Hi! We want to fly hot meals from the kitchen at the bottom of a hill park to the kiosks along the trail, up to 3 km away. For that I need an electric multirotor delivery drone with a cargo box underneath, about 200 a year. It has to carry 2.3 kg of food in at least 11 litres of room and stay up for 15 minutes at full weight. Fully loaded it should be under 11 kg, because one person lifts it. It lands by itself on a marked pad in a bay 1.3 m square.

At the kiosk nobody touches the drone. It has to let go of the box by itself, without dropping it more than 50 mm (there's soup in there), and then take off again. The customer keeps the box, so it's single-use and has to reach the kitchen flat. Kitchen staff load it and change the battery, both without tools. It flies in rain, and now and then it'll land hard: reckon on three times its weight, all on one side.

The part I worry about most is the people below. If it can't keep flying, for whatever reason, it mustn't hit the ground faster than 7 m/s, and that still has to work when the main battery is dead. We're a small light-alloy and plastics shop. We have no way of making carbon-fibre parts, so don't count on any, and assembly is bench work with hand tools.

The designer's answer:

I start from 10 kg at takeoff: 7.7 kg of aircraft with its empty box, and 2.3 kg of food. That is 98 N to hold up. For gusts I want nearly twice that in thrust. The other cases are a landing at 3 × 98 = 294 N on one side, with half as much sideways if it slides, and whatever load the emergency descent puts into the frame.

**Six rotors around a box**

Four large rotors would be simpler. But if one of four stops, the opposite one has to idle too. With 180 N in total, the remaining two give 90 N, less than the weight. With six rotors of 30 N, four are left with 120 N. Heading control may still be lost, so this buys time and is no rescue.

The propellers are 380 mm across. Neighbouring axes are 404 mm apart at the closest, which leaves 24 mm between discs. The front pair stands 500 mm apart, so a 120 mm gap lies open ahead of the nose cameras. Over the discs the drone measures about 1.15 m each way. The bay takes that, so I leave out folding joints and fix the arms.

The front and middle motors hang under their arms, which keeps the arm out of the fast wake. The rear two stand on top and lean 7° sideways, square to their arms. In hover, 16.4 N × sin 7° = 2.0 N acts at 0.46 m from the centre. That is 0.9 N m of yaw on top of the 0.38 N m of drag torque.

Each rotor needs about 0.38 N m in hover and 0.72 N m at 5,800 rpm. The direct-drive motor is rated at 0.5 N m and peaks at 0.85. At 160 rpm per volt, 5,800 rpm takes 36 V of the 44.4 V supply, plus the loss in the windings.

**Arms that must not ring**

Without carbon, the arms are 7075 tube, 22 × 0.7 mm. Strength is easy: 30 N at 298 mm from the socket mouth, over a section modulus of 242 mm³, is 37 MPa, and three times that at the locking hole stays below the 160 MPa or so that 7075 bears in fatigue. Vibration decides the wall. With about 0.3 kg at the end, √(3EI/mL³)/2π gives 43 Hz for the long arms and 51 Hz for the middle ones. The empty drone hovers at 61 turns a second. A 1 mm wall would raise the middle arms to about 59 Hz, almost onto that.

The arms clamp into milled 6061 sockets between two laser-cut 7075 plates, 2 mm thick and 28 mm apart. The battery opening leaves only a narrow strip of plate on each side. Two plates set apart, with four upright webs between the sockets, are much stiffer there than one plate of the same weight.

**Letting go of soup**

A winch would set the box down gently, but it adds mass and a line that can snag. I land and release instead. The box hangs 30 mm above the ground, and that is the whole drop.

Two jaws reach 8 mm into slots in its side walls. Each carries half of 25 N. When shut, the servo horn lies about 7° past the line to the jaw's lever and rests on a stop, so the load can't drive the servo. Opening takes about 0.28 N m at the jaw: up to 10 N of spring at 12 mm, plus box friction of 12.5 N × 0.4 at 31 mm. Through a 15 mm lever and a 6.5 mm crank that is 0.12 N m, plus a little for the foam pads that press on the box's lid, against 0.3 rated.

The box is one folded card blank, 236 × 320 × 182 mm, with a double floor. The card cut from each slot stays on at the upper edge, folded up inside the wall and glued there while the blank is flat, so the jaw bears on two layers. Staff slide it in from behind, where its top passes 10 mm under the guide fingers, and lift it between the open jaws, which then close into the slots.

Four separate legs would each need a strong point on the frame. Two legs, each with a skid, need two, and they share the middle arm sockets. A milled shoulder under each socket holds the leg and houses the jaw. With 147 N upward and 74 N sideways on each foot, the 16 × 1 mm skid sees √(147² + 74²) × 148 / 166 = 147 MPa beside its tee.

The box blocks the view down from the belly, so the landing cameras and a rangefinder sit in a pod ahead of it.

**Coming down over people**

More rotors don't help against a dead battery, so there is a parachute with its own reserve supply. A 200 N spring, released over 42 mm, puts 4.2 J into piston, canopy and lid. A hardened half-moon shaft holds the hook. I estimate 0.08 N m at the latch servo when greased and 0.26 with a dry tooth, against 0.3 rated. That is thin, so the grease is a service item. For the moment that a release takes, the servo can give 0.65, or 2.5 times the dry figure.

At 20 m/s the canopy pulls about 1,080 N. Two bridle legs take this to an 8 mm 7075 bar: 540 N × 20 mm / 50.3 mm³ = 215 MPa. Posts at its ends press up against the lower plate, and steel standoffs share the load with the upper one. On the ground a loose pin, not drawn here, locks the ejector. If it's forgotten the parachute can't open, so a switch at the pin must keep the rotors from starting. Still to be worked out are its place beside the pin's guide, its wires, and a circuit in which a failed switch can stop a start but never a flight.

**Battery, rain and wires**

Hover takes about 1.4 kW, or 32 A. A pack of 24 cells holds 444 Wh. It drops in from above at the centre of the rotors; a side drawer would cut through the webs. Two sprung tongues latch it and a key stops it from going in backwards. Rain that gets into the well drains through four spouts past the power board and out of the belly. Foam closes the joints round the plug, the well's rim and the parachute.

Motor controllers sit in the aluminium pods, which take their heat. The wires run inside the arms to plugs on one fused power board under the well.

**Making 200 a year**

Small parts that repeat are moulded: propellers, pod caps, tees, foot posts and feet. So are the belly and the battery case, which need draft and even walls. The yellow shells, the parachute's can, piston and lid, and the jaws are printed in PA12, since their shapes would need complicated moulds. Plates are lasered, and tubes sawn and drilled in jigs. Motors, servos, cameras, radios, cells and canopy are bought.

Assembly starts on the lower plate: sockets, power board, finished arms, then legs and chin. The upper plate follows with its electronics, then the well, parachute, shells and belly. Propellers go on after the first tests; battery and box come last. For service, the belly comes off with five screws.

**Check against the brief**

- 2.3 kg payload: thrust is 1.8 times the weight by estimate, but must also be measured on a nearly empty pack, whose voltage sags. The card slots are to be load-tested warm and damp, also for the canopy's opening, which pulls the box with 25 × 1,080 / 98 = 275 N and may tear it off the jaws. Hot soup mustn't fall on people, so box and jaws must hold the 275 N. A single layer of card would bear 137 N / (34 × 1 mm) = 4 MPa at each jaw; the card folded up at the slot's edge brings that down to 2 MPa. At the slot's ends the wall is still single, with 137 / (2 × 21 × 1) = 3.3 MPa of shear, and the load test must show that it doesn't tear there.
- 11 litres: met, about 13 inside.
- Under 11 kg: 10.0 kg by estimate, to be confirmed on the scales with the battery that the next point asks for.
- 15 minutes: just missed. The rotors' 6 × 5.3 A × 44.4 V and 30 W of electronics make 1,440 W, and 0.8 × 444 / 1,440 h = 14.8 minutes. It needs a larger battery or a lighter frame, then a flight test.
- 3 km out and back: 10 minutes at 10 m/s in still air, to be tested. Climb and headwind have yet to be worked out for the route.
- 1.3 m bay: met only if it lands square to the bay, with 1.15 m and about 75 mm to spare on each side. Across the corner rotors it measures 1.29 m. Landing that accurately is to be tested.
- Letting go of the box by itself: to be tested. The servos have about twice the torque needed.
- Drop under 50 mm: met, 30 mm.
- Single-use box that arrives flat: met.
- Loading and battery change without tools: met. The force on the battery's tongues, about 11 N each, is to be tested.
- No carbon fibre, hand tools only: no part is carbon. Whether clinch nuts hold in hard 7075-T6 needs a trial; if not, rivet nuts replace them.
- Three times the weight on one side: to be tested. The skids see 147 MPa and the legs about 120, against 7075's yield of some 500, but the nylon tees and posts, and the screws and frame round the middle sockets, need a drop test.
- Rain: to be tested.
- 7 m/s: 20 × √(98 / 1,080) = 6.0 m/s under the open canopy, to be tested, as is release on the reserve supply. Missed close to the ground: a free fall reaches 7 m/s after 2.5 m, before the canopy can open. The height it needs must be measured and the route kept above it, and the ground under climb and landing must be fenced off, which takes space at each kiosk. Fences don't slow the fall, so this stays open until the buyer has said whether they will do. Missed too with the ground pin left in, as long as nothing stops such a start.

Some weak spots stay open. With a rear rotor lost the drone can't hold its heading, and the parachute is the only recovery; whether leaning more rotors would cure that has to be worked out. The bridle pulls 92 mm behind the centre, so the drone comes down nose low and will probably damage its cameras; the bridle needs another leg to the front of the frame. The vision computer runs hot, at an estimated 86 °C in 50 °C air, and needs a larger heat sink if its maker allows less.

The pin's switch isn't in the model that follows. It holds up the drone's release, and so do the flight time, the buyer's answer on the fences, the load test of box and jaws and the canopy's opening height; the fences must stand before the first delivery.

design.py (build123d, millimetres) builds the pieces and their assembly, and ends with product, the parts list, where each made piece names the folder of its shop programs. Its other words: bodies: what moves as one, the first standing still; joins: how the copies of a body hold; joints: a tree, each at 0 in the pose drawn; after: joints that move first; holds_by: the pair that keeps a setting, or hand, or load; flexible: thin and springy; stops: copies that meet at the end of a range; loops: pins that close a linkage; followers: pushed along until they touch; springs: their two ends; cables: drawn only; order: each copy with the way it comes from, and how far; show: about six seconds of the product at work; comes_out: pulls right out; along: threaded on before the wire is fixed; limbs: a latch, tab or flap that bends as part of its piece; carries: the load of its use; yearly: how many are made in a year; spec: the ratings, loads, sizes and flows of such a product; drives: what moves each axis; tools: tool points with their payload; balances: it walks, flies, swims or balances; harnesses: wires and cables with their ends, holds and runs, cut to length. Part 1 of 4:

FILE: design.py
"""Six-rotor delivery drone with its cargo box. x to its right, y forward, z up."""
import functools
import math

from build123d import *


# Cargo box
BOX_W, BOX_L, BOX_H, BOX_Z = 236, 320, 182, 30
BOX_TOP = BOX_Z + BOX_H
CARD, FOLD_R, GLUE_FLAP = 1, 1, 25
FLAP_NOSE = [(55, 43), (33, 45)]  # tip of the right bottom flap; the left one reaches to the diagonal
TAPE, TAPE_AT = (25, 160, 0.1), [(98, 28, 0), (-98, 28, 0), (-15, 10, -36)]  # place and heading of the strips that bond the two layers of the floor
GRIP_W, GRIP_H, GRIP_Z = 46, 12, 191  # slot for each jaw and its upper edge
PAD, PAD_T, PAD_SQUEEZE = (24, 30), 8, 2.5  # soft open-cell foam
PAD_AT = [(32, 75), (32, -75)]

# Arms and rotors
ARM_Z, ARM_D, TUBE_WALL = 268, 22, 1
ARM_WALL = 0.7
SOCKET_BORE = 22.15  # takes drawn tube of 22 +-0.1
MIDDLE_X, CORNER_X, CORNER_Y, SWEEP, REAR_ROLL = 381, 250, 382, 60, 7
MIDDLE_REACH, CORNER_REACH = 324, 356  # from a socket's inner end to its rotor axis
SLEEVE_D = 26
SOCKET_L, SOCKET_W, SOCKET_H, TUBE_STOP, SOCKET_WAY = 58, 32, 28, 22, 15
FORK_L, FORK_GAP, FLANGE_W, FLANGE_END = 19, 16, 40, 25
SOCKET_HOLES = [(u, v) for u in (4.5, 13.5) for v in (-11, 11)]
SOCKET_DOWELS, SOCKET_TACK, DOWEL_PRESS = [(9, -7), (9, 7)], (9, 0), 2.98  # two dowels clock a socket; one screw holds a middle one until its leg is on
LUG_Y, LUG_H, LUG_BLEND, PINCH_HOLES, SOCKET_LOCK = 20, 10, 6.5, [(41, 16), (52, 16)], 46
SLIT_W, SLIT_SAW, SLIT_END = 1.2, 40, (42, 28)
LOCK_FLAT = 7  # seat of a tube's locking screw
POD_D, POD_H, POD_BORE, POD_FLOOR, POD_BLEND = 48, 28, 45, 4, 8
POD_END, POD_NECK, POD_FLARE, POD_STOP, POD_WAY, POD_LOCK = 52, 36, 8, 26, 18, 31.5
POD_EAR_Y, POD_LEDGE, ESC_Z, ESC_D, ESC_EYE, PCB = 18.5, 2.5, -9.6, 44, 4, 1.6
LEAD_SLOT, LEAD_X, SHAFT_ROOM = (13, 5), 16, 11
BUNG_D, BUNG_T, BUNG_EYE, BUNG_SLIT = 21.8, 4, 6, 1.5  # as cut: the tube closes the slit and squeezes it round the wires
CAP_T, CAP_LIP, LAMP_X, AERIAL_PITCH = 2, 2, 19, 16
AERIAL_HOLES = [(-AERIAL_PITCH / 2, 2.8), (0, 5), (AERIAL_PITCH / 2, 2.8)]  # place and diameter
MOTOR_D, MOTOR_H, MOTOR_PCD, SHAFT_D = 45, 23, 25, 4
STATOR_D, STACK, STACK_Z, SLOTS, POLES, FLUX_RING, BASE_T, BEARING_Z = 40, 11, 6, 24, 22, 1.1, 4.5, (1.5, 14)
MOTOR_HOLES = [(MOTOR_PCD / 2 * math.cos(math.radians(a)), MOTOR_PCD / 2 * math.sin(math.radians(a))) for a in range(45, 360, 90)]
HUB_D, HUB_H, HUB_PITCH, HUB_PLATE_D, HUB_PLATE_T, BLADES = 24, 8, 12, 22, 2, 3
# radius, chord, blade angle, thickness: 16.4 N and 0.38 N m at 4200 rpm, 31 N and 0.72 N m at 5800
BLADE = [(8, 15, 6, 4.2), (20, 19, 15, 4.2), (36, 30, 23, 3.9), (56, 39, 24, 3.5), (80, 39, 21, 3.1), (106, 34, 17, 2.7), (132, 29, 15, 2.3), (156, 23, 13, 1.9), (176, 16, 12, 1.5), (190, 8, 11, 1.2)]
BLADE_EDGE = 0.8
GNSS_D, GNSS_H, ROD_X, ROD_D, ROD_FOOT, ROD_TOP = 32, 41, 154, 7, 282, 375
DIPOLE_L, DIPOLE_D, DIPOLE_DROP, DIPOLE_CLIP = 122, 4, 33, 98

# Centre frame
PLATE_T, WALL, GAP = 2, 1.6, 0.2
LOWER_Z, UPPER_Z = ARM_Z - SOCKET_H / 2 - PLATE_T, ARM_Z + SOCKET_H / 2
FLOOR_Z, DECK_Z = LOWER_Z + PLATE_T, UPPER_Z + PLATE_T
SIDE_X, TAIL_Y, BOW_Y = 60, -166, 178
PLAN = [(26, TAIL_Y), (45, -153), (SIDE_X, -131), (SIDE_X, -108), (106, -81.5), (81, -26), (81, 26), (106, 81.5), (SIDE_X, 108), (SIDE_X, 156), (42, BOW_Y)]
ANCHORS = [(50, -92), (53, -124)]
PILLARS = ANCHORS + [(50, 92), (52, 120)]
WEB_L, WEB_AT, WEB_TAB, WEB_TAB_PITCH, WEB_HOLE, WEB_HOLE_PITCH = 62, (22, 5.4), 8, 28, 14, 20  # shear webs between the sockets, along the edge of the plan and inside it
SHELL_SCREWS, NOSE_SCREWS = [(67, -38), (70, 42), (52, 134)], [(51, 152), (36, 167)]
BELLY_SCREWS, BOW_SCREW = [(68, -54), (68, 54)], (0, 122)
WELL_SCREWS, WELL_POSTS = [(32, 55), (38, -65)], [(28, 33)]
STRUT_SCREWS, RADAR_SCREWS = [(22, 154), (22, 170)], [(10, 171)]
SAFETY_AT, SAFETY_D, COAX_HOLE, BOX_SWITCH = (-78, -57), 12, (81, 54), (20, -30)
CHIN_WAY, CHIN_WAY_Y, RADIO_WAY, RADIO_WAYS, GUARD_T, GROMMET_D = (34, 12), 158, (13, 17), [(44, 106)], 0.6, 6
BELLY_Z, BELLY_RIM = BOX_TOP + PAD_T - PAD_SQUEEZE, UPPER_Z - GAP
BELLY = [(BELLY_Z, 0.8, 0.94), (224, 0.9, 0.975), (232, 0.97, 0.995), (241, 1, 1)]  # height, share of the plan's width and length
GUIDE_T, GUIDE_WALL, GUIDE_HOLES = 3, 3, [(115.5, 246), (127, 246)]
GUIDE = [(111, 251), (111, 241), (151, 241), (161, 213), (167, 196), (173, 192), (178, 196), (166, 251)]
GUIDE_SLOT = [(156, 242), (168, 205), (171, 206), (163, 243)]
LENS_W, LENS_H, LENS_Z, TYPE_W, TYPE_H, TYPE_T, TYPE_Z = 50, 20, 235, 50, 22, 0.5, 260

# Yellow shells: y, half width, height of the flank, half width of the crown, height of the crown
SHELL = [(-112, 58, 288, 42, 293), (-80, 66, 290, 51, 298), (-48, 71, 291, 56, 301), (-16, 76, 292, 57, 302), (16, 76, 292, 55, 304), (48, 75, 293, 47, 310), (80, 74, 294, 39, 319), (112, 71, 296, 36, 329), (144, 65, 299, 34, 336)]
HUMP = [(144.3, 65, 299, 34, 336), (159, 61, 299, 34, 338), (173, 55, 299, 32, 337), (187, 45, 298, 26, 330)]
BROW = [(276, 134, 42), (287, 138, 45), (298, 134, 45), (310, 125, 45), (321, 102, 40)]  # height, width, length
BROW_Y, NOSE_Y, TAIL_DECK, BUMPER_Z, BUMPER_Y = 167.5, 190, 290, 277, -137

# Cameras
BASELINE, EYE_Z, BARREL_D, BARREL_L, CAMERA, CAMERA_PITCH = 90, 301, 14, 14, (24, 16, 8), 19
BAR_L, BAR_W, BAR_T, BAR_PITCH = 116, 18, 3, 44
CHIN, CHIN_Y, CHIN_Z, CHIN_FLOOR, CHIN_R = (134, 38, 26), 231, 166, 2, 12
CHIN_TOP = CHIN_Z + CHIN[2]
CHIN_PANEL, SEAM = (118, 26, 10), (1, 0.6)  # the panel round the lenses; width and depth of a seam
CHIN_SCREWS = [(50, CHIN_Y - 14), (50, CHIN_Y + 14)]
STRUT = [(CHIN_TOP, 228, 52, 28), (212, 211, 54, 32), (230, 189, 57, 36), (246, 164, 60, 32)]  # height, middle, width, length
DAMPER = 8

# Battery
BATTERY_W, BATTERY_L, BATTERY_Y, BATTERY_R, BATTERY_SEAM, BATTERY_TOP = 108, 104, -5, 5, 330, 338
BATTERY_Z, WELL_TOP, WELL_PLAY, WELL_WALL, WELL_EAR, BLADE_PLUG, BLADE_PLUG_Y = 238, 296, 0.5, 1.5, 3, (36, 10), 33
WELL_W, WELL_L = BATTERY_W + 2 * (WELL_PLAY + WELL_WALL), BATTERY_L + 2 * (WELL_PLAY + WELL_WALL)
TONGUE_W, TONGUE_T, TONGUE_NOSE, TONGUE_SWING, CATCH_Z, BARB = 18, 1.8, 5, 2.9, 292, 1.9  # 11 N on each tongue frees its barb
CHANNEL, CHANNEL_WALL, KEY, KEY_X = (4, 20), 1.3, (6, 4.5), -18.5  # closed channel behind each tongue; keyway in the front face
RIB_W, RIB_AT, RIB_TOP, RIB_PLAY, SOCKET_FLOAT = 3, 30, 290, 0.2, 0.6  # ribs centre the battery, so that its floating socket bears no side load
WELL_FLOOR, GUTTER, DRAINS, DRAIN_D, DRAIN_BORE = 2.5, (5.2, 1), [(38, 43.5), (38, -53.5)], 7, 4  # four spouts lead rain through board and belly
PLUG_SEAL, RIM_SEAL_T, RIM_GAP = (44, 17, 1.5), 1, 0.7  # closed-cell foam, squeezed by a third
CELL_D, CELL_L, CELL_PITCH, CELL_ROWS, PACK_H, PACK_TRAY, CELL_PAD = 21.3, 70.6, 21.7, 18.5, 94, (95.2, 98.6, 3), (80, 80, 3)  # 21700 cells
LID_SCREW_X, LID_SCREW_Z, BUTTON_Y, BUTTON_Z, BUTTON_D = {-1: 32, 1: CELL_ROWS}, 325, 36, 314, 10
LABEL_FIELD, BREATHER_Z, BREATHER_D, BREATHER_HOLE = (84, 46, 0.3), 315, 5.5, 3

# Boards and modules
POWER, POWER_TOP, POWER_HOLES = (112, 196), 227, [(50, -92), (50, 92)]
RIGHT_PLUGS = [((49, -76), (37, -66)), ((48, 57), (32, 57)), ((46, 74), (30, 74))]  # power and control socket of the rear, middle and front arm
ARM_PLUGS = [tuple((-x, y) for x, y in pair) for pair in RIGHT_PLUGS[::-1]] + RIGHT_PLUGS
CLAMP_PLUG, BLADE_SIZE, BLADE_TAILS, BLADE_TAIL_D, GAUGE_PINS = (48, -34), (2.2, 7), [(5, 0), (10, 0), (15, 0)], 2.6, [(0, 2), (0, -2)]
ESC_POWER, ESC_SIGNAL, ESC_MOTOR = (-17.4, 0), (-6.5, 0), (15, 0)
LINK_NETS = ["JAW1", "JAW2", "BOX", "FIRE", *[f"THROTTLE{k}" for k in range(1, 7)], "ARMED", "SERVO1", "SERVO2", "TELEMETRY", "GND"]
SUPPLY_NETS = ["+5VA", "+5VB", "GND", "GND", "SDA", "SCL", "SENSE"]
COMPUTER_NETS, SAFETY_NETS, CHUTE_NETS = ["+12V"] * 3 + ["GND"] * 3, ["FLY", "GND", "SAFE"] * 2, ["+5VB", "GND", "CUT", "FIRE", "SAFE"]
PILOT, PILOT_Y, PILOT_HOLES = (62, 42), 85, [(27, -17), (27, 17)]
COMPUTER, COMPUTER_Y, COMPUTER_HOLES, COMPUTER_H = (70, 40), 130, [(31, -16), (31, 16)], 11
RADIO, RADIO_X, RADIO_Y, RADIO_HOLES, SPACER = (38, 42), 26, 123, [(15, -17), (15, 17)], 5
RADIO_PORTS = {"data": (0, -17.5, 4), "left": (-9, -17.5, 0), "right": (16, -17.5, 0)}  # place and pins; none on a coaxial jack
COMPUTER_PORTS = {"supply": (31, -14, 6), "pilot": (31, -4, 3), "modem": (31, 5, 4), "fan": (-31, -14, 2), "radar": (-31, -5, 4), "range": (-31, 5, 4),
                  "eye 1": (31, 16, 0), "eye 2": (-31, 16, 0), "eye 3": (9, 18.3, 0), "eye 4": (-9, 18.3, 0)}
PORT_H, JACK_H, TRIGGER, TRIGGER_AT = 4.1, 1.2, (22, 32, 10), (24, -122)
SINK, SINK_BASE, SINK_SLOT, SINK_PITCH, SINK_SLOTS, SINK_SCREW_SLOT, FAN, FAN_H, FAN_PITCH = (44, 32, 17), 3, 1.8, 2.9, 7, 2.8, 30, 10, 24

# Parachute
CHUTE_Y, COLLAR_D, CHUTE_LID_D, CHUTE_LID_T, CAN_TOP = -116, 108, 110, 3, 310
CAN_D, CAN_Z, CAN_FLOOR, BAND_D, BAND_Z, ANCHOR_T = 92, 241, 3, 100, 302, 2.5
COLLAR_SEAT, SEAL_BORE, SEAL_CORD, SEAL_DROP, SEAL_GROOVE = 52.2, 83, 3, 4.6, (3.7, 2.45)  # the cord is squeezed by 18%
COAMING_TOP, COAMING_STEP = 296.2, (12, 1.4)  # the shell rises inside the collar, and the gutter round it steps over the can's front ears
COLLAR_SEAL, COLLAR_SEAL_GAP = (104.4, 99.6, 2), 1.3  # closed-cell foam that hugs the can, squeezed by a third
BRIDLE_D, BRIDLE_X, BRIDLE_HOLE, FRONT_EAR = 3, 28, 8, 5.5
ANCHOR_D, ANCHOR_L, ANCHOR_Z, ANCHOR_POST_D, ANCHOR_STUD = 8, 104, 236.5, 14, 10  # the bar bears 1080 N, the canopy's pull at 20 m/s, with 215 MPa
FRONT_VENT, FRONT_VENTS, REAR_VENT, REAR_VENTS = 18, [(-25.5, 22), (0, 32.5), (25.5, 22)], 14, [(-19, -28), (0, -27.5), (19, -28)]  # air follows the piston
PISTON_KEY, COCKING_HOLES = (3, 1.5), [(9, 0)]  # two long M3 screws draw the piston down, and come out before the canopy goes in
EJECTOR_D, EJECTOR_WIRE, EJECTOR_L, EJECTOR_FREE, EJECTOR_COILS, EJECTOR_Z = 34, 3, 28, 70, 5, CAN_Z + 6  # 200 N and 4.2 J when cocked
HOOK_T, HOOK_W, HOOK_BITE, HOOK_HEAD, HOOK_FOOT, PISTON_TOP = 4, 8, 0.7, 4, 220.5, EJECTOR_Z + EJECTOR_L + 4
GROUND_PIN, GROUND_PIN_Y, GROUND_PIN_Z, PIN_GUIDE = 3, (HOOK_W - HOOK_BITE) / 2, 225, 44  # on the ground a flagged pin through belly, can and hook locks the ejector
PIN_PORT, PIN_PORT_D = (SIDE_X, CHUTE_Y + GROUND_PIN_Y, GROUND_PIN_Z), 4.5
LATCH_X, LATCH_Z, LATCH_RISE, LATCH_OPEN, LATCH_LUG, SEAR_BUSH = -24, 233, 15, 60, 7.4, (8, 4)
SEAR_D, SEAR_ENDS, SEAR_NOTCH, SEAR_FLAT, SEAR_KEY = 6, (-9.7, LATCH_LUG), 6.2, -1.2, 1.8  # its two flats are measured from the axis

# Legs and cargo clamps
FOOT_X, FOOT_Y, POST_D, POST_H, FOOT_D, FOOT_H, SKID_Z, SKID_D, LEG_D, SPLAY = 170, 170, 20, 84, 18, 14, 46, 16, 20, 4
POST_BORE, POST_COLLAR, POST_PIN = 16, 28, 20
LEG_FOOT, LEG_L, LEG_PIN, LEG_BOLT, SKID_PIN, TEE_L, TEE_H, TEE_WALL = 12, 163, 26, 162, 15, 44, 38, 2  # measured from the skid's axis
DOWEL, POST_HOLE, TEE_HOLES = 3, (-POST_D / 2, POST_PIN, SKID_Z), [(-LEG_D / 2 - TEE_WALL, 0, LEG_PIN), (-SKID_D / 2 - TEE_WALL, SKID_PIN, 0)]
SHOULDER_X, SHOULDER_Z, SHOULDER_SEAT, SHOULDER_BROW, SHOULDER_SLOPE, KNEE_D, KNEE_L = 58, 216, 84, (124, 245), 23, 25, 22
SHOULDER_W, SHOULDER_WALL, SHOULDER_ROOF, COVER_END = 40, 2.5, 6, 146
GROOVE, GROOVE_W, GROOVE_DEPTH, GROOVE_AT = (31, 15, 3.5), 3, 1, 24  # middle line of the groove on the slope, and its place from the brow
CUTTER_R, JAW_WINDOW, PLUG_WAY, SPRING_SEAT = 4.2, 129, (65, 234), (6.5, 0.8)
COVER_SCREWS = [(92.5, 220.5), (86, 248.8), (142.6, 226)]
JAW_X, JAW_Z, JAW_W, JAW_BITE, JAW_PIN = 119, 222, 34, 8, 4
JAW_BUSH, JAW_END_PLAY = (5.5, 6), 0.3  # a thin bush takes the size of its seat, which is reamed H7
JAW_RAMP = (5, 3)  # lifts a box that only just touches its pads
CHEEK = [(119.5, SHOULDER_Z), (119.5, 196), (129, 176), (132, 177), (137, SHOULDER_Z)]  # centres a box that is offered 10 aside
SERVO_X, SERVO_Y, SERVO_Z, SERVO_EARS, CRANK, LEVER, CRANK_OPEN = 87, 1, 233, (-8.5, 19.5), 6.5, 15, 88
LINK_L = math.hypot(JAW_X - SERVO_X - CRANK, JAW_Z + LEVER - SERVO_Z)
LINK_W, LINK_T, LINK_Y, LINK_PIN = 7, 2, 15.2, 2.5
LEVER_HOLE = (LINK_PIN + 0.1, 5.8)  # drilled for the bonded pin
JAW_SPRING_X, JAW_SPRING_D, JAW_SPRING_WIRE, JAW_SPRING_L, JAW_SPRING_FREE, JAW_SPRING_COILS = 131, 6, 0.6, 15, 19, 6.5
SWITCH_X, SWITCH_Z, PLUNGER, PLUNGER_TRAVEL = 128.9, 229.5, (-5.4, 2.9, 2), 0.9
SWITCH_HOLES = [(SWITCH_X, SWITCH_Z + s * 3.25) for s in (1, -1)]  # subminiature switch: two M2 at 6.5

M3_CLEAR, M25_CLEAR, M2_CLEAR, INSERT_D, CLINCH_D, DRIVER_HOLE = 3.4, 2.7, 2.2, 4, 4.2, 7
DRAFT, DOWEL_HOLE = 0.6, 3.05  # lean of moulded walls; hole for a bonded dowel
X, Y, Z = Vector(1, 0, 0), Vector(0, 1, 0), Vector(0, 0, 1)
CUT, KEEP = Mode.SUBTRACT, Mode.INTERSECT
STANDING = (Align.CENTER, Align.CENTER, Align.MIN)


# Features that many pieces share

def both(points):
    """Points on the right side, each followed by its twin on the left."""
    return [(s * p[0], *p[1:]) for p in points for s in (1, -1)]


def level(z):
    return Plane.XY.offset(z)


def station(y):
    return Plane.XZ.offset(-y)


def outline(points, r=0, plane=Plane.XY, inset=0):
    with BuildSketch(plane) as sketch:
        with BuildLine():
            Polyline(*points, close=True)
        make_face()
        if r:
            fillet(sketch.vertices(), r)
        if inset:
            offset(amount=-inset)
    return sketch.sketch


def flared(r, *half):
    """A circle that runs out along its tangents to the points on its +y side, and to their twins."""
    x, y = half[0]
    touch = math.atan2(y, x) - math.acos(r / math.hypot(x, y))
    right = [(r * math.cos(touch), r * math.sin(touch)), *half]
    left = [(-u, v) for u, v in right[::-1]]
    with BuildSketch() as sketch:
        with BuildLine():
            Polyline(*right, *left)
            ThreePointArc(left[-1], (0, -r), right[0])
        make_face()
    return sketch.sketch


def panel(w, l, r, at):
    with BuildSketch(Plane(at)) as sketch:
        RectangleRounded(w, l, r) if r else Rectangle(w, l)
    return sketch.sketch


def pad(w, l, h, at=(0, 0, 0), r=0, mode=Mode.ADD):
    extrude(panel(w, l, r, at), h, dir=Z, mode=mode)


def lean(depth):
    return depth * math.tan(math.radians(DRAFT))


def drafted(w, l, h, at, r=0, mode=Mode.ADD):
    """A pad that narrows away from its seat: upward, or with a negative height downward."""
    less = lean(abs(h))
    loft([panel(w, l, r, at), panel(w - 2 * less, l - 2 * less, r and r - less, Vector(at) + Z * h)], ruled=True, mode=mode)


def block(xs, ys, zs, mode=Mode.ADD):
    with Locations(tuple(sum(v) / 2 for v in (xs, ys, zs))):
        Box(*(abs(v[1] - v[0]) for v in (xs, ys, zs)), mode=mode)


def boss(d, length, *places, way=Z, mode=Mode.ADD):
    with Locations(*[Plane(p, z_dir=way).location for p in places]):
        Cylinder(d / 2, length, align=STANDING, mode=mode)


def bore(d, length, *places, way=Z):
    boss(d, length, *places, way=way, mode=CUT)


def turned(points, mode=Mode.ADD):
    revolve(outline(points, plane=Plane.XZ), Axis.Z, mode=mode)


def on(points, z=0, dx=0, dy=0):
    return [(x + dx, y + dy, z) for x, y in points]


def plan(z, inset=0, wide=1, long=1):
    half = [(x * wide, y * long) for x, y in PLAN]
    return outline(half + [(-x, y) for x, y in half[::-1]], 5, level(z), inset)


# Where the arms lie: name, rotor axis, heading, reach, roll of the pod, sense from above, heading of a blade
ARMS = [("front left", (-CORNER_X, CORNER_Y), 180 - SWEEP, CORNER_REACH, 180, -1, 80),
        ("middle left", (-MIDDLE_X, 0), 180, MIDDLE_REACH, 180, 1, 40),
        ("rear left", (-CORNER_X, -CORNER_Y), 180 + SWEEP, CORNER_REACH, -REAR_ROLL, -1, 64),
        ("rear right", (CORNER_X, -CORNER_Y), -SWEEP, CORNER_REACH, REAR_ROLL, 1, 105),
        ("middle right", (MIDDLE_X, 0), 0, MIDDLE_REACH, 180, -1, 110),
        ("front right", (CORNER_X, CORNER_Y), SWEEP, CORNER_REACH, 180, 1, 115)]
SOCKETS = [Pos(*a[1], ARM_Z) * Rot(0, 0, a[2]) * Pos(-a[3], 0, 0) for a in ARMS]
PODS = [Pos(*a[1], ARM_Z) * Rot(0, 0, a[2]) * Rot(a[4], 0, 0) for a in ARMS]
FRAME_SCREWS = [tuple((s * Pos(*h)).position)[:2] for s in SOCKETS for h in SOCKET_HOLES]
FRAME_DOWELS = [tuple((s * Pos(*h)).position)[:2] for s in SOCKETS for h in SOCKET_DOWELS]
TACK_SCREWS = [tuple((s * Pos(*SOCKET_TACK)).position)[:2] for s in SOCKETS[1::3]]
WAIST, HIP = map(Vector, PLAN[6:8])
WAIST_ANGLE = (HIP - WAIST).get_angle(X)
WEBS = [Rot(0, 0, a) * Pos(WAIST.X, s * WAIST.Y) * Rot(0, 0, s * WAIST_ANGLE) * Pos(WEB_AT[0], s * WEB_AT[1]) for a in (0, 180) for s in (1, -1)]
LEG = Pos(FOOT_X, 0, SKID_Z) * Rot(0, -SPLAY, 0)
# The leaning walls of the belly: x along the wall, y up, z outward
*FLANKS, TRANSOM = [Rot(0, 0, a) * Pos(out, 0, BELLY_RIM) * Rot(0, DRAFT, 0) * Pos(0, 0, -BELLY_RIM) * Plane.YZ.location for a, out in ((0, SIDE_X), (180, SIDE_X), (-90, -TAIL_Y))]



def web_slots():
    with BuildSketch() as slots:
        with Locations(*WEBS), GridLocations(WEB_TAB_PITCH, 0, 2, 1):
            Rectangle(WEB_TAB + GAP, PLATE_T + GAP)
    return slots.sketch


def make_lower_plate():
    with BuildPart() as plate:
        extrude(plan(0, WALL + 0.6), PLATE_T, dir=Z)
        half = [(26, BATTERY_Y - WELL_L / 2 - 1), (28, -72), (43, -84), (WELL_W / 2 + 0.5, -84), (WELL_W / 2 + 0.5, 84)]
        extrude(outline(half + [(-x, y) for x, y in half[::-1]], 3), PLATE_T, dir=Z, mode=CUT)  # battery well and arm plugs
        bore(CAN_D + 1, PLATE_T, (0, CHUTE_Y, 0))
        pad(80, 30, PLATE_T, (0, TAIL_Y + 14, 0), mode=CUT)  # open behind the parachute
        pad(26, 12, PLATE_T, (0, CHIN_WAY_Y, 0), 3, CUT)  # chin cables
        extrude(web_slots(), PLATE_T, mode=CUT)
        bore(M3_CLEAR, PLATE_T, *on(FRAME_SCREWS + TACK_SCREWS + both(PILLARS)))
        bore(DOWEL_HOLE, PLATE_T, *on(FRAME_DOWELS))
        bore(M25_CLEAR, PLATE_T, *both(on(both(RADIO_HOLES), 0, RADIO_X, RADIO_Y)))
        bore(CLINCH_D, PLATE_T, *on(both(BELLY_SCREWS + STRUT_SCREWS) + [BOW_SCREW]))
        bore(DRIVER_HOLE, PLATE_T, *on(both(SHELL_SCREWS + NOSE_SCREWS)))
    return plate.part


def make_upper_plate():
    with BuildPart() as plate:
        extrude(plan(0), PLATE_T, dir=Z)
        pad(WELL_W + 0.6, WELL_L + 0.6, PLATE_T, (0, BATTERY_Y, 0), BATTERY_R + 2, CUT)
        pad(44, 22, PLATE_T, (0, 52, 0), 3, CUT)  # flight controller cables
        pad(*CHIN_WAY, PLATE_T, (0, CHIN_WAY_Y, 0), 3, CUT)
        for at in on(both(RADIO_WAYS)):
            pad(*RADIO_WAY, PLATE_T, at, 3, CUT)
        bore(CAN_D + 0.6, PLATE_T, (0, CHUTE_Y, 0))
        bore(M3_CLEAR, PLATE_T, *on(FRAME_SCREWS + both(PILLARS + SHELL_SCREWS + NOSE_SCREWS)), *on(both(PILOT_HOLES), dy=PILOT_Y))
        bore(M25_CLEAR, PLATE_T, *on(both(COMPUTER_HOLES), dy=COMPUTER_Y), *on(both(RADAR_SCREWS)))
        bore(CLINCH_D, PLATE_T, *on(both(WELL_SCREWS)))
        bore(SAFETY_D + 0.2, PLATE_T, (*SAFETY_AT, 0))
        bore(GROMMET_D, PLATE_T, (*COAX_HOLE, 0))
        extrude(web_slots(), PLATE_T, mode=CUT)
    return plate.part


def make_frame_web():
    with BuildPart() as web:
        with BuildSketch():
            RectangleRounded(WEB_L, SOCKET_H, 1)
            with GridLocations(WEB_TAB_PITCH, 0, 2, 1):
                RectangleRounded(WEB_TAB, SOCKET_H + 2 * PLATE_T - GAP, 0.5)
            with GridLocations(WEB_HOLE_PITCH, 0, 3, 1):
                Circle(WEB_HOLE / 2, mode=CUT)
        extrude(amount=PLATE_T)
    return web.part


def sleeve_section(x):
    """The split sleeve of an arm socket with its pinch lug."""
    with BuildSketch(Plane.YZ.offset(x)) as section:
        add(flared(SLEEVE_D / 2, (LOCK_FLAT / 2, SOCKET_H / 2)))
        Rectangle(LUG_Y, LUG_H, align=(Align.MIN, Align.CENTER))
        fillet([v for v in section.vertices() if 1 < v.X < LUG_Y - 1 and abs(v.Y) < LUG_H / 2 + 1], LUG_BLEND)
    return section.sketch


def make_arm_socket():
    with BuildPart() as socket:
        block((0, FORK_L), (-SOCKET_W / 2, SOCKET_W / 2), (-SOCKET_H / 2, SOCKET_H / 2))
        block((0, FORK_L), (-SOCKET_W, SOCKET_W), (-FORK_GAP / 2, FORK_GAP / 2), CUT)
        block((FORK_L, FLANGE_END), (-FLANGE_W / 2, FLANGE_W / 2), (-SOCKET_H / 2, SOCKET_H / 2))
        extrude(sleeve_section(FLANGE_END), SOCKET_L - FLANGE_END)
        r, way = SOCKET_BORE / 2, SOCKET_WAY / 2
        revolve(outline([(FORK_L, 0), (FORK_L, way), (TUBE_STOP, way), (TUBE_STOP, r), (SOCKET_L - 0.5, r), (SOCKET_L, r + 0.5), (SOCKET_L, 0)]), Axis.X, mode=CUT)
        with BuildSketch():
            SlotCenterPoint((SOCKET_L, SLIT_END[1]), SLIT_END, SLIT_SAW)
        extrude(amount=SLIT_W / 2, both=True, mode=CUT)
        bore(3, SOCKET_H, *on(SOCKET_HOLES + PINCH_HOLES, -SOCKET_H / 2), (SOCKET_LOCK, 0, 0))
        bore(3, SOCKET_H / 2, (*SOCKET_TACK, -SOCKET_H / 2))
        bore(DOWEL_PRESS, SOCKET_H / 2, *on(SOCKET_DOWELS, -SOCKET_H / 2))
        bore(M3_CLEAR, LUG_H, *on(PINCH_HOLES))
        bore(6, LUG_H, *on(PINCH_HOLES, LUG_H / 2))
    return socket.part


def arm_length(reach):
    return reach - TUBE_STOP - POD_STOP


def arm_holes(reach, roll):
    """Place along the tube and outward direction of its two locking holes."""
    return [(SOCKET_LOCK - TUBE_STOP, Z), (reach - TUBE_STOP - POD_LOCK, Z.rotate(Axis.X, roll))]


def arm_tube(reach, roll):
    with BuildPart() as tube:
        with BuildSketch(Plane.YZ):
            Circle(ARM_D / 2)
            Circle(ARM_D / 2 - ARM_WALL, mode=CUT)
        extrude(amount=arm_length(reach))
        for x, way in arm_holes(reach, roll):
            bore(3.1, ARM_D, (x, 0, 0), way=way)
    return tube.part


def make_front_arm():
    return arm_tube(CORNER_REACH, 180)


def make_middle_arm():
    return arm_tube(MIDDLE_REACH, 180)


def make_rear_left_arm():
    return arm_tube(CORNER_REACH, -REAR_ROLL)


def make_rear_right_arm():
    return arm_tube(CORNER_REACH, REAR_ROLL)


def make_arm_bung():
    with BuildPart() as bung:
        with BuildSketch():
            Circle(BUNG_D / 2)
            Circle(BUNG_EYE / 2, mode=CUT)
            Rectangle(BUNG_D, BUNG_SLIT, align=(Align.MIN, Align.CENTER), mode=CUT)
        extrude(amount=BUNG_T)
    return bung.part


# Motor pods

def pod_plan(z):
    with BuildSketch(level(z)) as shape:
        Circle(POD_D / 2)
        Rectangle(POD_END, POD_H, align=(Align.MAX, Align.CENTER))
        fillet([v for v in shape.vertices() if -POD_D / 2 < v.X < 0], POD_BLEND)
    return shape.sketch


def pod_room(z):
    """The room under the controller, between the two ledges that carry it."""
    with BuildSketch(level(z)) as shape:
        Circle(POD_BORE / 2 - 0.5)
        Rectangle(POD_D, 2 * (POD_EAR_Y - POD_LEDGE), mode=KEEP)
        fillet([v for v in shape.vertices() if abs(v.Y) > 1], 6)
    return shape.sketch


def make_motor_pod():
    top, r = POD_H / 2, ARM_D / 2 + 0.05  # 0.05 bond line round the tube
    with BuildPart() as pod:
        extrude(pod_plan(-top), POD_H)
        sleeve, flare = SLEEVE_D / 2, POD_FLARE - POD_NECK
        revolve(outline([(-POD_END, sleeve), (-POD_NECK, sleeve), (flare, sleeve + POD_FLARE), (flare, POD_D), (-POD_END, POD_D)]), Axis.X, mode=CUT)
        revolve(outline([(-POD_END, 0), (-POD_END, r + 0.5), (0.5 - POD_END, r), (-POD_STOP, r), (-POD_STOP, POD_WAY / 2), (-15, POD_WAY / 2), (-15, 0)]), Axis.X, mode=CUT)
        bore(POD_BORE, top + ESC_Z + PCB, (0, 0, -top))
        extrude(pod_room(ESC_Z + PCB), top - POD_FLOOR - ESC_Z - PCB, mode=CUT)
        bore(2.5, 7, (0, POD_EAR_Y, ESC_Z + PCB), (0, -POD_EAR_Y, ESC_Z + PCB))
        bore(2.05, 9, (0, POD_EAR_Y, ESC_Z + PCB), (0, -POD_EAR_Y, ESC_Z + PCB))
        bore(M3_CLEAR, top, *on(MOTOR_HOLES))  # motor face: four M3 on a 25 circle
        bore(SHAFT_ROOM, top, (0, 0, 0))
        with BuildSketch():
            with Locations((LEAD_X, 0)):
                SlotOverall(*LEAD_SLOT, rotation=90)
        extrude(amount=top, mode=CUT)
        bore(3, top, (-POD_LOCK, 0, 0))
    return pod.part


def pod_cap(aerial):
    r, lip, post = POD_D / 2, POD_BORE / 2 - 0.1, POD_H / 2 + ESC_Z
    with BuildPart() as cap:
        turned([(0, -CAP_T), (r - 1, -CAP_T), (r, 1 - CAP_T), (r, 0), (lip, 0), (lip, CAP_LIP - 0.5), (lip - 0.4, CAP_LIP), (lip - 1.2, CAP_LIP), (lip - 1.3, 0), (0, 0)])
        with Locations((0, POD_EAR_Y), (0, -POD_EAR_Y)):
            Cone(3.1, 2.95, post, align=STANDING)
        bore(M25_CLEAR + 0.1, 10, (0, POD_EAR_Y, -CAP_T), (0, -POD_EAR_Y, -CAP_T))
        bore(3.2, CAP_T, (LAMP_X, 0, -CAP_T))
        if aerial:
            for x, d in AERIAL_HOLES:
                bore(d, CAP_T, (x, 0, -CAP_T))
    return cap.part


def make_pod_cap():
    return pod_cap(False)


def make_antenna_cap():
    return pod_cap(True)


def blade_section(r, chord, angle, thick, hand):
    """A cambered aerofoil; the leading edge lies toward +y on an anticlockwise blade."""
    rise, body = math.tan(math.radians(angle)), thick - BLADE_EDGE
    at = lambda share, h: (hand * (0.42 - share) * chord, (0.42 - share) * chord * rise + h)
    form = [(0, 0), (0.08, 0.6), (0.3, 1), (0.65, 0.68), (1, 0)]
    back = [at(s, BLADE_EDGE / 2 + 0.85 * body * f) for s, f in form]
    face = [at(s, -BLADE_EDGE / 2 - 0.15 * body * f) for s, f in form]
    with BuildSketch(Plane.YZ.offset(r)) as section:
        with BuildLine():
            Spline(*back)
            Line(back[-1], face[-1])
            Spline(*face[::-1])
            Line(face[0], back[0])
        make_face()
    return section.sketch


def propeller(hand):
    with BuildPart() as blade:
        loft([blade_section(*row, hand) for row in BLADE])
    with BuildPart() as rotor:
        r, h = HUB_D / 2, HUB_H / 2
        turned([(0, -h), (r - 0.2, -h), (r, 2 - h), (r, h - 1), (r - 0.2, h), (0, h)])
        with PolarLocations(0, BLADES):
            add(blade.part)
        with BuildSketch(level(-h)) as cores:
            Circle(r - 2.4)
            Rectangle(HUB_D, 7.4, mode=CUT)
            fillet(cores.vertices(), 1)
        extrude(amount=HUB_H - 2.5, taper=1, mode=CUT)
        bore(SHAFT_D + 0.1, HUB_H, (0, 0, -h))  # hub face: 4 pilot, two M3 at 12
        bore(3.2, HUB_H, *both([(HUB_PITCH / 2, 0, -h)]))
    return rotor.part


def make_anticlockwise_propeller():
    return propeller(1)


def make_clockwise_propeller():
    return propeller(-1)


def make_hub_plate():
    with BuildPart() as plate:
        boss(HUB_PLATE_D, HUB_PLATE_T, (0, 0, 0))
        bore(M3_CLEAR, HUB_PLATE_T, *both([(HUB_PITCH / 2, 0, 0)]))
    return plate.part


def make_antenna_saddle():
    with BuildPart() as saddle:
        boss(SLEEVE_D, 14, (-7, 0, 0), way=X)
        with Locations((0, 0, 8)):
            Cone(6.5, 5.2, 14, align=STANDING)
        bore(ARM_D + 0.3, 14, (-7, 0, 0), way=X)
        bore(ROD_D + 0.2, 10, (0, 0, ROD_FOOT - ARM_Z))
    return saddle.part


def make_dipole_clip():
    with BuildPart() as clip:
        with BuildSketch(Plane.YZ):
            Circle(ARM_D / 2 + 1.6)
            Rectangle(4, DIPOLE_DROP, align=(Align.CENTER, Align.MAX))
            Circle(ARM_D / 2 + 0.15, mode=CUT)
            with Locations((0, -DIPOLE_DROP)):
                Circle(DIPOLE_D / 2 + 1.6)
                Circle(DIPOLE_D / 2 + 0.15, mode=CUT)
        extrude(amount=3, both=True)
    return clip.part


# Fuselage

def shell_section(y, w, flank, crown, top, inset, foot):
    half = [(w - inset, foot), (w - 1 - inset, flank - 0.6 * inset), (crown - 0.4 * inset, top - inset)]
    with BuildSketch(station(y)) as section:
        Polygon(*half, *[(-x, z) for x, z in half[::-1]], align=None)
        fillet(section.vertices().group_by(Axis.Y)[-1], 14 - inset)
        fillet(section.vertices().group_by(Axis.Y)[1], 4.5 - inset)
    return section.sketch


def shell_body(rows, inset=0, start=0, end=0):
    """The lofted back of the fuselage, or with an inset the room under it; start and end shift its two ends."""
    shift = [start] + [0] * (len(rows) - 2) + [end]
    with BuildPart() as body:
        loft([shell_section(row[0] + dy, *row[1:], inset, DECK_Z - bool(inset)) for row, dy in zip(rows, shift)])
    return body.part


def collar_room(d, top=CAN_TOP, sunk=0):
    """A round on the stepped floor of the gutter under the parachute's collar; sunk, it takes in that floor."""
    (y, rise), floor = COAMING_STEP, TAIL_DECK - sunk
    with BuildPart() as room:
        boss(d, top - floor, (0, CHUTE_Y, floor))
        block((-d, d), (CHUTE_Y + y + sunk, 0), (DECK_Z, floor + rise), CUT)
    return room.part


def make_top_shell():
    with BuildPart() as fittings:
        boss(8, 50, *on(both(SHELL_SCREWS), DECK_Z))
        pad(WELL_W, WELL_L, 30, (0, BATTERY_Y, WELL_TOP + RIM_GAP), BATTERY_R + 2)
        add(collar_room(COLLAR_D + 0.6 + 2 * WALL, sunk=WALL))  # the gutter drains onto the tail deck
        boss(6.6 + 2 * WALL, 2.2 + WALL, *on([tuple((s * Pos(*h)).position)[:2] for s, h in zip(SOCKETS[2:4], SOCKET_HOLES[1::-1])], DECK_Z))  # hoods over the two screws under the rim
        add(shell_body(SHELL, WALL / 2), mode=KEEP)
    with BuildPart() as deck:
        extrude(plan(DECK_Z), TAIL_DECK - DECK_Z, dir=Z)
        block((-SIDE_X, SIDE_X), (TAIL_Y, SHELL[0][0] + 1), (DECK_Z, TAIL_DECK), KEEP)
    with BuildPart() as bumper:
        extrude(plan(BUMPER_Z, -2), TAIL_DECK - BUMPER_Z, dir=Z)
        fillet(bumper.edges().group_by(Axis.Z)[-1], 1.5)
        extrude(plan(BUMPER_Z, -0.3), DECK_Z - BUMPER_Z, dir=Z, mode=CUT)
        block((-80, 80), (TAIL_Y - 5, BUMPER_Y), (BUMPER_Z, TAIL_DECK), KEEP)
    with BuildPart() as under_deck:
        extrude(plan(DECK_Z, WALL), TAIL_DECK - DECK_Z - WALL, dir=Z)
        block((-80, 80), (TAIL_Y, SHELL[0][0] - 1), (DECK_Z, TAIL_DECK), KEEP)
    with BuildPart() as shell:
        add(shell_body(SHELL))
        add(shell_body(SHELL, WALL, WALL, 1), mode=CUT)
        add([fittings.part, deck.part, bumper.part])
        add(under_deck.part, mode=CUT)
        pad(BATTERY_W + 2 * WELL_PLAY, BATTERY_L + 2 * WELL_PLAY, 50, (0, BATTERY_Y, DECK_Z), BATTERY_R + WELL_PLAY, CUT)
        add(collar_room(COLLAR_D + 0.6), mode=CUT)
        add(collar_room(BAND_D + 1 + 2 * WALL, COAMING_TOP, WALL))
        bore(BAND_D + 1, 30, (0, CHUTE_Y, DECK_Z))
        bore(INSERT_D, 6.5, *on(both(SHELL_SCREWS), DECK_Z))
        bore(6.6, 2.2, *on([p for p in FRAME_SCREWS if abs(p[0]) < 75], DECK_Z))  # clears the frame screws
    return shell.part


def brow_body(inset=0):
    lift = [inset] + [0] * (len(BROW) - 2) + [-inset]
    with BuildPart() as body:
        loft([panel(w - 2.4 * inset, l - 2 * inset, 14 - inset, (0, BROW_Y, z + dz)) for (z, w, l), dz in zip(BROW, lift)])
    return body.part


def make_nose():
    with BuildPart() as fittings:
        for s in (1, -1):
            extrude(outline([(s * 46, 148), (s * 75, 148), (s * 75, 192), (s * 31, 192), (s * 31, 164)], 0, level(DECK_Z)), 2, dir=Z)
        boss(8, 6, *on(both(NOSE_SCREWS), DECK_Z))
        add(brow_body(WALL / 2), mode=KEEP)
    with BuildPart() as lap:  # leads rain from the seam down the flanks
        seam, *form = HUMP[0]
        for inset, back, mode in ((1, 0, Mode.ADD), (WALL + 0.8, 3.3, Mode.ADD), (WALL + 2, 3.3, CUT)):
            extrude(shell_section(seam - back, *form, inset, DECK_Z), back + 2, dir=Y, mode=mode)
        pad(2 * SIDE_X, 20, 30, (0, seam, EYE_Z + 13), mode=KEEP)
    with BuildPart() as nose:
        add([shell_body(HUMP), brow_body()])
        add([shell_body(HUMP, WALL, -1, -WALL), brow_body(WALL)], mode=CUT)
        add([fittings.part, lap.part])
        extrude(plan(DECK_Z, -0.4), 20, dir=-Z, mode=CUT)
        bore(INSERT_D, 7, *on(both(NOSE_SCREWS), DECK_Z))
        bore(BARREL_D + 0.6, 10, *both([(BASELINE / 2, NOSE_Y - 6, EYE_Z)]), way=Y)
    return nose.part


@functools.cache
def belly_body(inset=0):
    less = lean(BELLY_RIM - BELLY[-1][0])
    with BuildPart() as body:
        rows = [plan(z + inset * (z == BELLY_Z), less + inset * (1 + 5 * (1 - wide)), wide, long) for z, wide, long in BELLY]
        loft(rows)
        loft([rows[-1], plan(BELLY_RIM, inset)], ruled=True)
    return body.part


def screw_wells(d, top):
    with BuildPart() as wells:
        with Locations(*on(both(BELLY_SCREWS) + [BOW_SCREW], BELLY_Z)):
            Cone(d / 2 + 0.6, d / 2, top - BELLY_Z, align=STANDING)
    return wells.part


def lens_window():
    with BuildPart() as window:
        block((1.8 - LENS_W / 2, LENS_W / 2 - 1.8), (TAIL_Y - 30, TAIL_Y + 8), (LENS_Z - LENS_H / 2 + 1.8, LENS_Z + LENS_H / 2 - 1.8))
    return window.part


def belly_moulding():
    with BuildPart() as notch:
        drafted(12, FLANGE_W + 1.2, -SOCKET_H - 0.3, (FLANGE_END - 1, 0, SOCKET_H / 2))
    with BuildPart() as backing:  # the wall is thicker behind the box guides
        (near, z), (far, _) = GUIDE_HOLES
        for flank in map(Plane, FLANKS):
            for s in (1, -1):
                patch = [(s * (near - 4.4), z - 15), (s * (far + 4.4), z - 15), (s * (far + 4), z + 5), (s * (near - 4), z + 5)]
                extrude(outline(patch, 0, flank), GUIDE_WALL, dir=-flank.z_dir)
    with BuildPart() as belly:
        add(belly_body())
        add(belly_body(WALL) - screw_wells(DRIVER_HOLE + 3, LOWER_Z) - backing.part, mode=CUT)
        add(screw_wells(DRIVER_HOLE, LOWER_Z - 2), mode=CUT)
        bore(M3_CLEAR, 2, *on(both(BELLY_SCREWS) + [BOW_SCREW], LOWER_Z - 2))
        with Locations(*[s for s in SOCKETS if abs(s.position.Y) > SOCKET_W]):
            add(notch.part, mode=CUT)
        for s in (1, -1):
            drafted(42, SHOULDER_W + 2, BELLY_Z - 1 - UPPER_Z, (s * (SHOULDER_X + 20), 0, UPPER_Z), mode=CUT)
        drafted(STRUT[-1][2] + 2, 20, 222 - UPPER_Z, (0, BOW_Y - 8, UPPER_Z), mode=CUT)  # chin strut and radar
        add(lens_window(), mode=CUT)
        bore(7, 4, (*BOX_SWITCH, BELLY_Z))
        bore(DRAIN_D + 1, 4, *on(both(DRAINS), BELLY_Z))
        with BuildSketch(level(BELLY_Z)):
            with Locations(*both([(22, 140), (16, -128)])), GridLocations(8, 0, 3, 1):
                RectangleRounded(3, 26, 1.2)
        extrude(amount=4, mode=CUT)  # air inlets, outlets and drains
    return belly.part


def make_belly():
    with BuildPart() as belly:
        add(belly_moulding())
        with Locations(*FLANKS):
            bore(3.2, 4, *on(both(GUIDE_HOLES), -3))
        bore(PIN_PORT_D, SIDE_X - PIN_GUIDE, PIN_PORT, way=-X)
    return belly.part


def make_tail_lens():
    with BuildPart() as lens:
        pad(LENS_W, LENS_H, 2, r=4)
        fillet(lens.edges().group_by(Axis.Z)[-1], 1.2)
        pad(LENS_W - 4, LENS_H - 4, 6, (0, 0, -6), 1)
        pad(LENS_W - 7, LENS_H - 7, 6, (0, 0, -6), 1, CUT)
        block((-LENS_W, LENS_W), (3, LENS_H), (-6, -3), CUT)  # clears the parachute can
    return lens.part


def make_type_plate():
    with BuildPart() as plate:
        pad(TYPE_W, TYPE_H, TYPE_T, r=1.5)
    return plate.part


def make_box_guide():
    with BuildPart() as guide:
        extrude(outline(GUIDE, 2), GUIDE_T, dir=Z)
        extrude(outline(GUIDE_SLOT, 1.2), GUIDE_T, dir=Z, mode=CUT)
        bore(3.2, GUIDE_T, *on(GUIDE_HOLES))
    return guide.part


def make_box_pad():
    with BuildPart() as foam:
        pad(*PAD, PAD_T, r=4)
    return foam.part


def make_camera_bar():
    eyes = (-BASELINE / 2, 0, BASELINE / 2)
    with BuildPart() as bar:
        pad(BAR_L, BAR_W, BAR_T, r=8.5)
        bore(BARREL_D + 0.2, BAR_T, *[(x, 0, 0) for x in eyes])
        bore(M2_CLEAR, BAR_T, *[(x + s * CAMERA_PITCH / 2, 0, 0) for x in eyes for s in (1, -1)])
        bore(M3_CLEAR, BAR_T, *both([(BAR_PITCH / 2, 0, 0)]))
    return bar.part


def make_camera_stand():
    face = NOSE_Y - BARREL_L
    with BuildPart() as stand:
        pad(BAR_PITCH + 9, 10, EYE_Z + 5 - DECK_Z, (0, face - 5, DECK_Z), 1)
        with BuildSketch(station(face)):
            with Locations((0, DECK_Z + 4)):
                RectangleRounded(BAR_PITCH - 9, 30, 3, align=(Align.CENTER, Align.MIN))
        extrude(amount=10, mode=CUT)
        bore(INSERT_D, 7, *both([(BAR_PITCH / 2, face, EYE_Z)]), way=-Y)
        bore(M25_CLEAR, 4, *on(both(RADAR_SCREWS), DECK_Z))
    return stand.part


def make_chin_pod():
    w, l, h = CHIN
    with BuildPart() as pod:
        pad(w, l, h, r=CHIN_R)
        fillet(pod.edges().group_by(Axis.Z)[0], 4)
        pad(w - 2 * WALL, l - 2 * WALL, h, (0, 0, CHIN_FLOOR), CHIN_R - WALL, CUT)
        fillet([e for e in pod.edges() if abs(e.bounding_box().max.Z - CHIN_FLOOR) < 0.01], 2)
        boss(6, h - 2 - CHIN_FLOOR, *on(both(CHIN_SCREWS), CHIN_FLOOR, dy=-CHIN_Y))
        for x, y, z in on(both(CHIN_SCREWS), 5, dy=-CHIN_Y):
            pad(4, 3, h - 2 - z, (x, math.copysign(l / 2 - 2.5, y), z))
        bore(1.8, 7, *on(both(CHIN_SCREWS), h - 9, dy=-CHIN_Y))
        with Locations(*both([(BASELINE / 2, 0, 0)])):
            Cone(BARREL_D / 2 + 2, BARREL_D / 2 + 0.6, CHIN_FLOOR, align=STANDING, mode=CUT)
        bore(7, CHIN_FLOOR, (0, 0, 0))  # rangefinder
        with BuildSketch():
            RectangleRounded(*CHIN_PANEL)
            offset(amount=-SEAM[0], mode=CUT)
        extrude(amount=SEAM[1], mode=CUT)
        bore(M3_CLEAR, CHIN_FLOOR, *both([(BAR_PITCH / 2, 0, 0)]))
    return pod.part

def make_chin_strut():
    z, y, w, l = STRUT[-1]
    with BuildPart() as strut:
        loft([panel(wide, long, 6, (0, middle, high)) for high, middle, wide, long in STRUT])
        loft([panel(wide - 4, long - 6, 4, (0, middle, high)) for high, middle, wide, long in STRUT], mode=CUT)
        pad(w, l, LOWER_Z - z, (0, y, z), 6)
        pad(26, 22, LOWER_Z - z, (0, y - 1, z), 3, CUT)
        pad(CHIN[0] - 2 * (WALL + GAP), CHIN[1] - 2 * (WALL + GAP), 2, (0, CHIN_Y, CHIN_TOP - 2), CHIN_R - WALL - GAP)
        pad(STRUT[0][2] - 6, STRUT[0][3] - 8, 2, (0, STRUT[0][1], CHIN_TOP - 2), 4, CUT)
        bore(M3_CLEAR, LOWER_Z - z, *on(both(STRUT_SCREWS), z))
        bore(DRIVER_HOLE, z - CHIN_TOP, *on(both(STRUT_SCREWS), z), way=-Z)
        bore(2.5, 2, *on(both(CHIN_SCREWS), CHIN_TOP - 2))
    return strut.part


def make_heat_sink():
    with BuildPart() as sink:
        pad(*SINK)
        with BuildSketch(level(SINK_BASE)):
            with GridLocations(0, SINK_PITCH, 1, SINK_SLOTS):
                Rectangle(SINK[0], SINK_SLOT)
            with GridLocations(0, FAN_PITCH, 1, 2):
                Rectangle(SINK[0], SINK_SCREW_SLOT)
        extrude(amount=SINK[2], mode=CUT)
        with GridLocations(FAN_PITCH, FAN_PITCH, 2, 2):
            Hole(M25_CLEAR / 2)
    return sink.part


# Battery

def battery_hull(top, bottom, more=0):
    """The tapering outside of the battery between two heights, grown all round."""
    more -= lean(BATTERY_SEAM - top)
    with BuildPart() as hull:
        drafted(BATTERY_W + 2 * more, BATTERY_L + 2 * more, bottom - top, (0, 0, top), BATTERY_R + more)
    return hull.part


def battery_grooves(grow=0):
    """The channel behind each tongue and the keyway, open at the foot; grown, the walls round them."""
    high = BATTERY_SEAM - BATTERY_Z
    with BuildPart() as grooves:
        for at in both([(BATTERY_W / 2, 0, BATTERY_Z)]):
            drafted(2 * (CHANNEL[0] + lean(high) + grow), CHANNEL[1] + 2 * (lean(high) + grow), high, at, 1.5 + grow)
        drafted(KEY[0] + 2 * grow, 2 * (KEY[1] + grow), WELL_TOP + 1 + grow - BATTERY_Z, (KEY_X, BATTERY_L / 2 - WELL_PLAY, BATTERY_Z), 1.2 + grow)
    return grooves.part


def make_battery_well():
    floor, rim, plug = BATTERY_Z - WELL_FLOOR, WELL_PLAY + WELL_WALL + 0.4, BLADE_PLUG_Y - BATTERY_Y
    more, sump, pocket = rim - lean(BATTERY_SEAM - DECK_Z), BATTERY_Z - GUTTER[1], BATTERY_W / 2 + BARB
    rib = RIB_PLAY + RIB_W / 2 - lean(BATTERY_SEAM - sump)
    with BuildPart() as room:
        add(battery_hull(WELL_TOP, BATTERY_Z, WELL_PLAY))
        loft([panel(BATTERY_W + 2 * flare, BATTERY_L + 2 * flare, BATTERY_R + flare, (0, 0, WELL_TOP - drop)) for flare, drop in ((0, 1.2), (0.6, 0))])
        with BuildSketch(level(sump)):
            RectangleRounded(BATTERY_W - 1.6, BATTERY_L - 1.6, BATTERY_R + 2)
            offset(amount=-GUTTER[0], mode=CUT)
            with Locations((0, plug)):
                RectangleRounded(PLUG_SEAL[0] + 1, PLUG_SEAL[1] + 1, 2)
        extrude(amount=GUTTER[1])
        for at in both([p for s in (1, -1) for p in ((BATTERY_W / 2 + rib, s * RIB_AT, sump), (RIB_AT, s * (BATTERY_L / 2 + rib), sump))]):
            drafted(RIB_W, RIB_W, RIB_TOP - sump, at, mode=CUT)
        drafted(KEY[0] - 1.2, 2 * KEY[1] - 1.2, WELL_TOP - 1.5 - sump, (KEY_X, BATTERY_L / 2 - WELL_PLAY, sump), 1, CUT)  # stops a reversed battery at the mouth
        latch = [(pocket - 3, CATCH_Z - TONGUE_NOSE - 2.5), (pocket, CATCH_Z - 3), (pocket, CATCH_Z)]
        extrude(outline(latch + [(-x, z) for x, z in latch[::-1]], 0, Plane.XZ), CHANNEL[1] / 2, both=True)
    with BuildPart() as well:
        add(battery_hull(DECK_Z, floor, rim))
        pad(BATTERY_W + 2 * more, BATTERY_L + 2 * more, WELL_TOP - DECK_Z, (0, 0, DECK_Z), BATTERY_R + more)
        pad(2 * (pocket + WELL_WALL), CHANNEL[1] + 2 * WELL_WALL, WELL_TOP - DECK_Z - 1, (0, 0, DECK_Z + 1), 1)  # closes the latch pockets
        for x, y, z in on(both(WELL_SCREWS), DECK_Z, dy=-BATTERY_Y):
            pad(14, 16, WELL_EAR, (x, y - math.copysign(4, y), z), 3)
        boss(8, floor - POWER_TOP, *on(both(WELL_POSTS), POWER_TOP, dy=-BATTERY_Y))
        boss(DRAIN_D, floor - BELLY_Z + 1, *on(both(DRAINS), BELLY_Z - 1, dy=-BATTERY_Y))
        add(room.part, mode=CUT)
        bore(DRAIN_BORE, sump - BELLY_Z + 1, *on(both(DRAINS), BELLY_Z - 1, dy=-BATTERY_Y))
        pad(BLADE_PLUG[0] + 1, BLADE_PLUG[1] + 1, WELL_FLOOR, (0, plug, floor), 1, CUT)
        bore(INSERT_D, 7, *on(both(WELL_POSTS), POWER_TOP, dy=-BATTERY_Y))
        bore(M3_CLEAR, WELL_EAR, *on(both(WELL_SCREWS), DECK_Z, dy=-BATTERY_Y))
    return well.part


def make_plug_seal():
    with BuildPart() as seal:
        pad(*PLUG_SEAL, r=2)
        pad(BLADE_PLUG[0] + GAP, BLADE_PLUG[1] + GAP, PLUG_SEAL[2], r=1, mode=CUT)
    return seal.part


def make_rim_seal():
    with BuildPart() as seal:
        pad(WELL_W + 1, WELL_L + 1, RIM_SEAL_T, r=BATTERY_R + 2.5)
        pad(BATTERY_W + 1.2, BATTERY_L + 1.2, RIM_SEAL_T, r=BATTERY_R + 0.6, mode=CUT)
    return seal.part


def lid_screw_places(end):
    return both([(LID_SCREW_X[end], end * BATTERY_L / 2, LID_SCREW_Z)])


def case_holes():
    """Diameter, mouth and direction of each hole in the case's walls."""
    return [*[(2.4, at, -s * Y) for s in (1, -1) for at in lid_screw_places(s)],
            (BUTTON_D - 1.8, (BATTERY_W / 2, BUTTON_Y - BATTERY_Y, BUTTON_Z), -X), (BREATHER_HOLE, (0, -BATTERY_L / 2, BREATHER_Z), Y)]


def case_room():
    return battery_hull(BATTERY_SEAM, BATTERY_Z + 2, -WALL) - battery_grooves(CHANNEL_WALL)


def case_moulding():
    with BuildPart() as case:
        add(battery_hull(BATTERY_SEAM, BATTERY_Z))
        chamfer(case.edges().group_by(Axis.Z)[0], 1)
        add([case_room(), battery_grooves()], mode=CUT)
        pad(BLADE_PLUG[0] + 2, BLADE_PLUG[1] + 1.4, 2, (0, BLADE_PLUG_Y - BATTERY_Y, BATTERY_Z), 1, CUT)
    return case.part


def make_battery_case():
    with BuildPart() as case:
        add(case_moulding())
        for d, at, way in case_holes():
            bore(d, 2.5, at, way=way)
    return case.part


def tongue_section(s):
    """A latch tongue hangs from the lid, flush with the case; a finger presses it halfway down."""
    catch = CATCH_Z - GAP
    side, less = BATTERY_W / 2, lean(BATTERY_SEAM - catch)
    flank, tip = side - less, catch - TONGUE_NOSE
    half = [(flank - TONGUE_T - less, BATTERY_SEAM), (flank - TONGUE_T + lean(TONGUE_NOSE), tip), (flank - 0.3, tip), (flank + BARB, catch - 0.8), (flank + BARB, catch), (flank, catch), (side, BATTERY_SEAM)]
    return [(s * x, z) for x, z in half]


def lid_moulding():
    lip, high, back = WALL + GAP, BATTERY_TOP - BATTERY_SEAM, (2 * (CHANNEL[0] + CHANNEL_WALL), CHANNEL[1] + 2 * CHANNEL_WALL)
    with BuildPart() as room:
        drafted(BATTERY_W - 2 * lip - 2, BATTERY_L - 2 * lip - 2, high, (0, 0, BATTERY_SEAM - 2), 2)
        for at in both([(BATTERY_W / 2, 0, BATTERY_TOP - 2)]):
            drafted(*back, -high, at, 2, CUT)
    with BuildPart() as lid:
        drafted(BATTERY_W, BATTERY_L, high, (0, 0, BATTERY_SEAM), BATTERY_R)
        fillet(lid.edges().group_by(Axis.Z)[-1], 2.5)
        pad(*LABEL_FIELD, (0, 0, BATTERY_TOP - LABEL_FIELD[2]), 3, CUT)
        pad(BATTERY_W - 2 * lip, BATTERY_L - 2 * lip, 2, (0, 0, BATTERY_SEAM - 2), BATTERY_R - lip)
        add([room.part, battery_grooves(CHANNEL_WALL + GAP)], mode=CUT)
        for s in (1, -1):
            extrude(outline(tongue_section(s), 0, Plane.XZ), TONGUE_W / 2, both=True)
            for x, y, z in lid_screw_places(s):
                drafted(5, 5.2, z - 2.5 - BATTERY_TOP, (x, y - s * (lip + 2.6), BATTERY_TOP - 1))
    return lid.part


def make_battery_lid():
    with BuildPart() as lid:
        add(lid_moulding())
        for s in (1, -1):
            bore(1.8, 8, *lid_screw_places(s), way=-s * Y)
    return lid.part


def make_cell_pad():
    with BuildPart() as foam:
        pad(*CELL_PAD, r=6)
    return foam.part


# Parachute

COLLAR_WAYS = [X.rotate(Axis.Z, a) for a in range(45, 360, 90)]
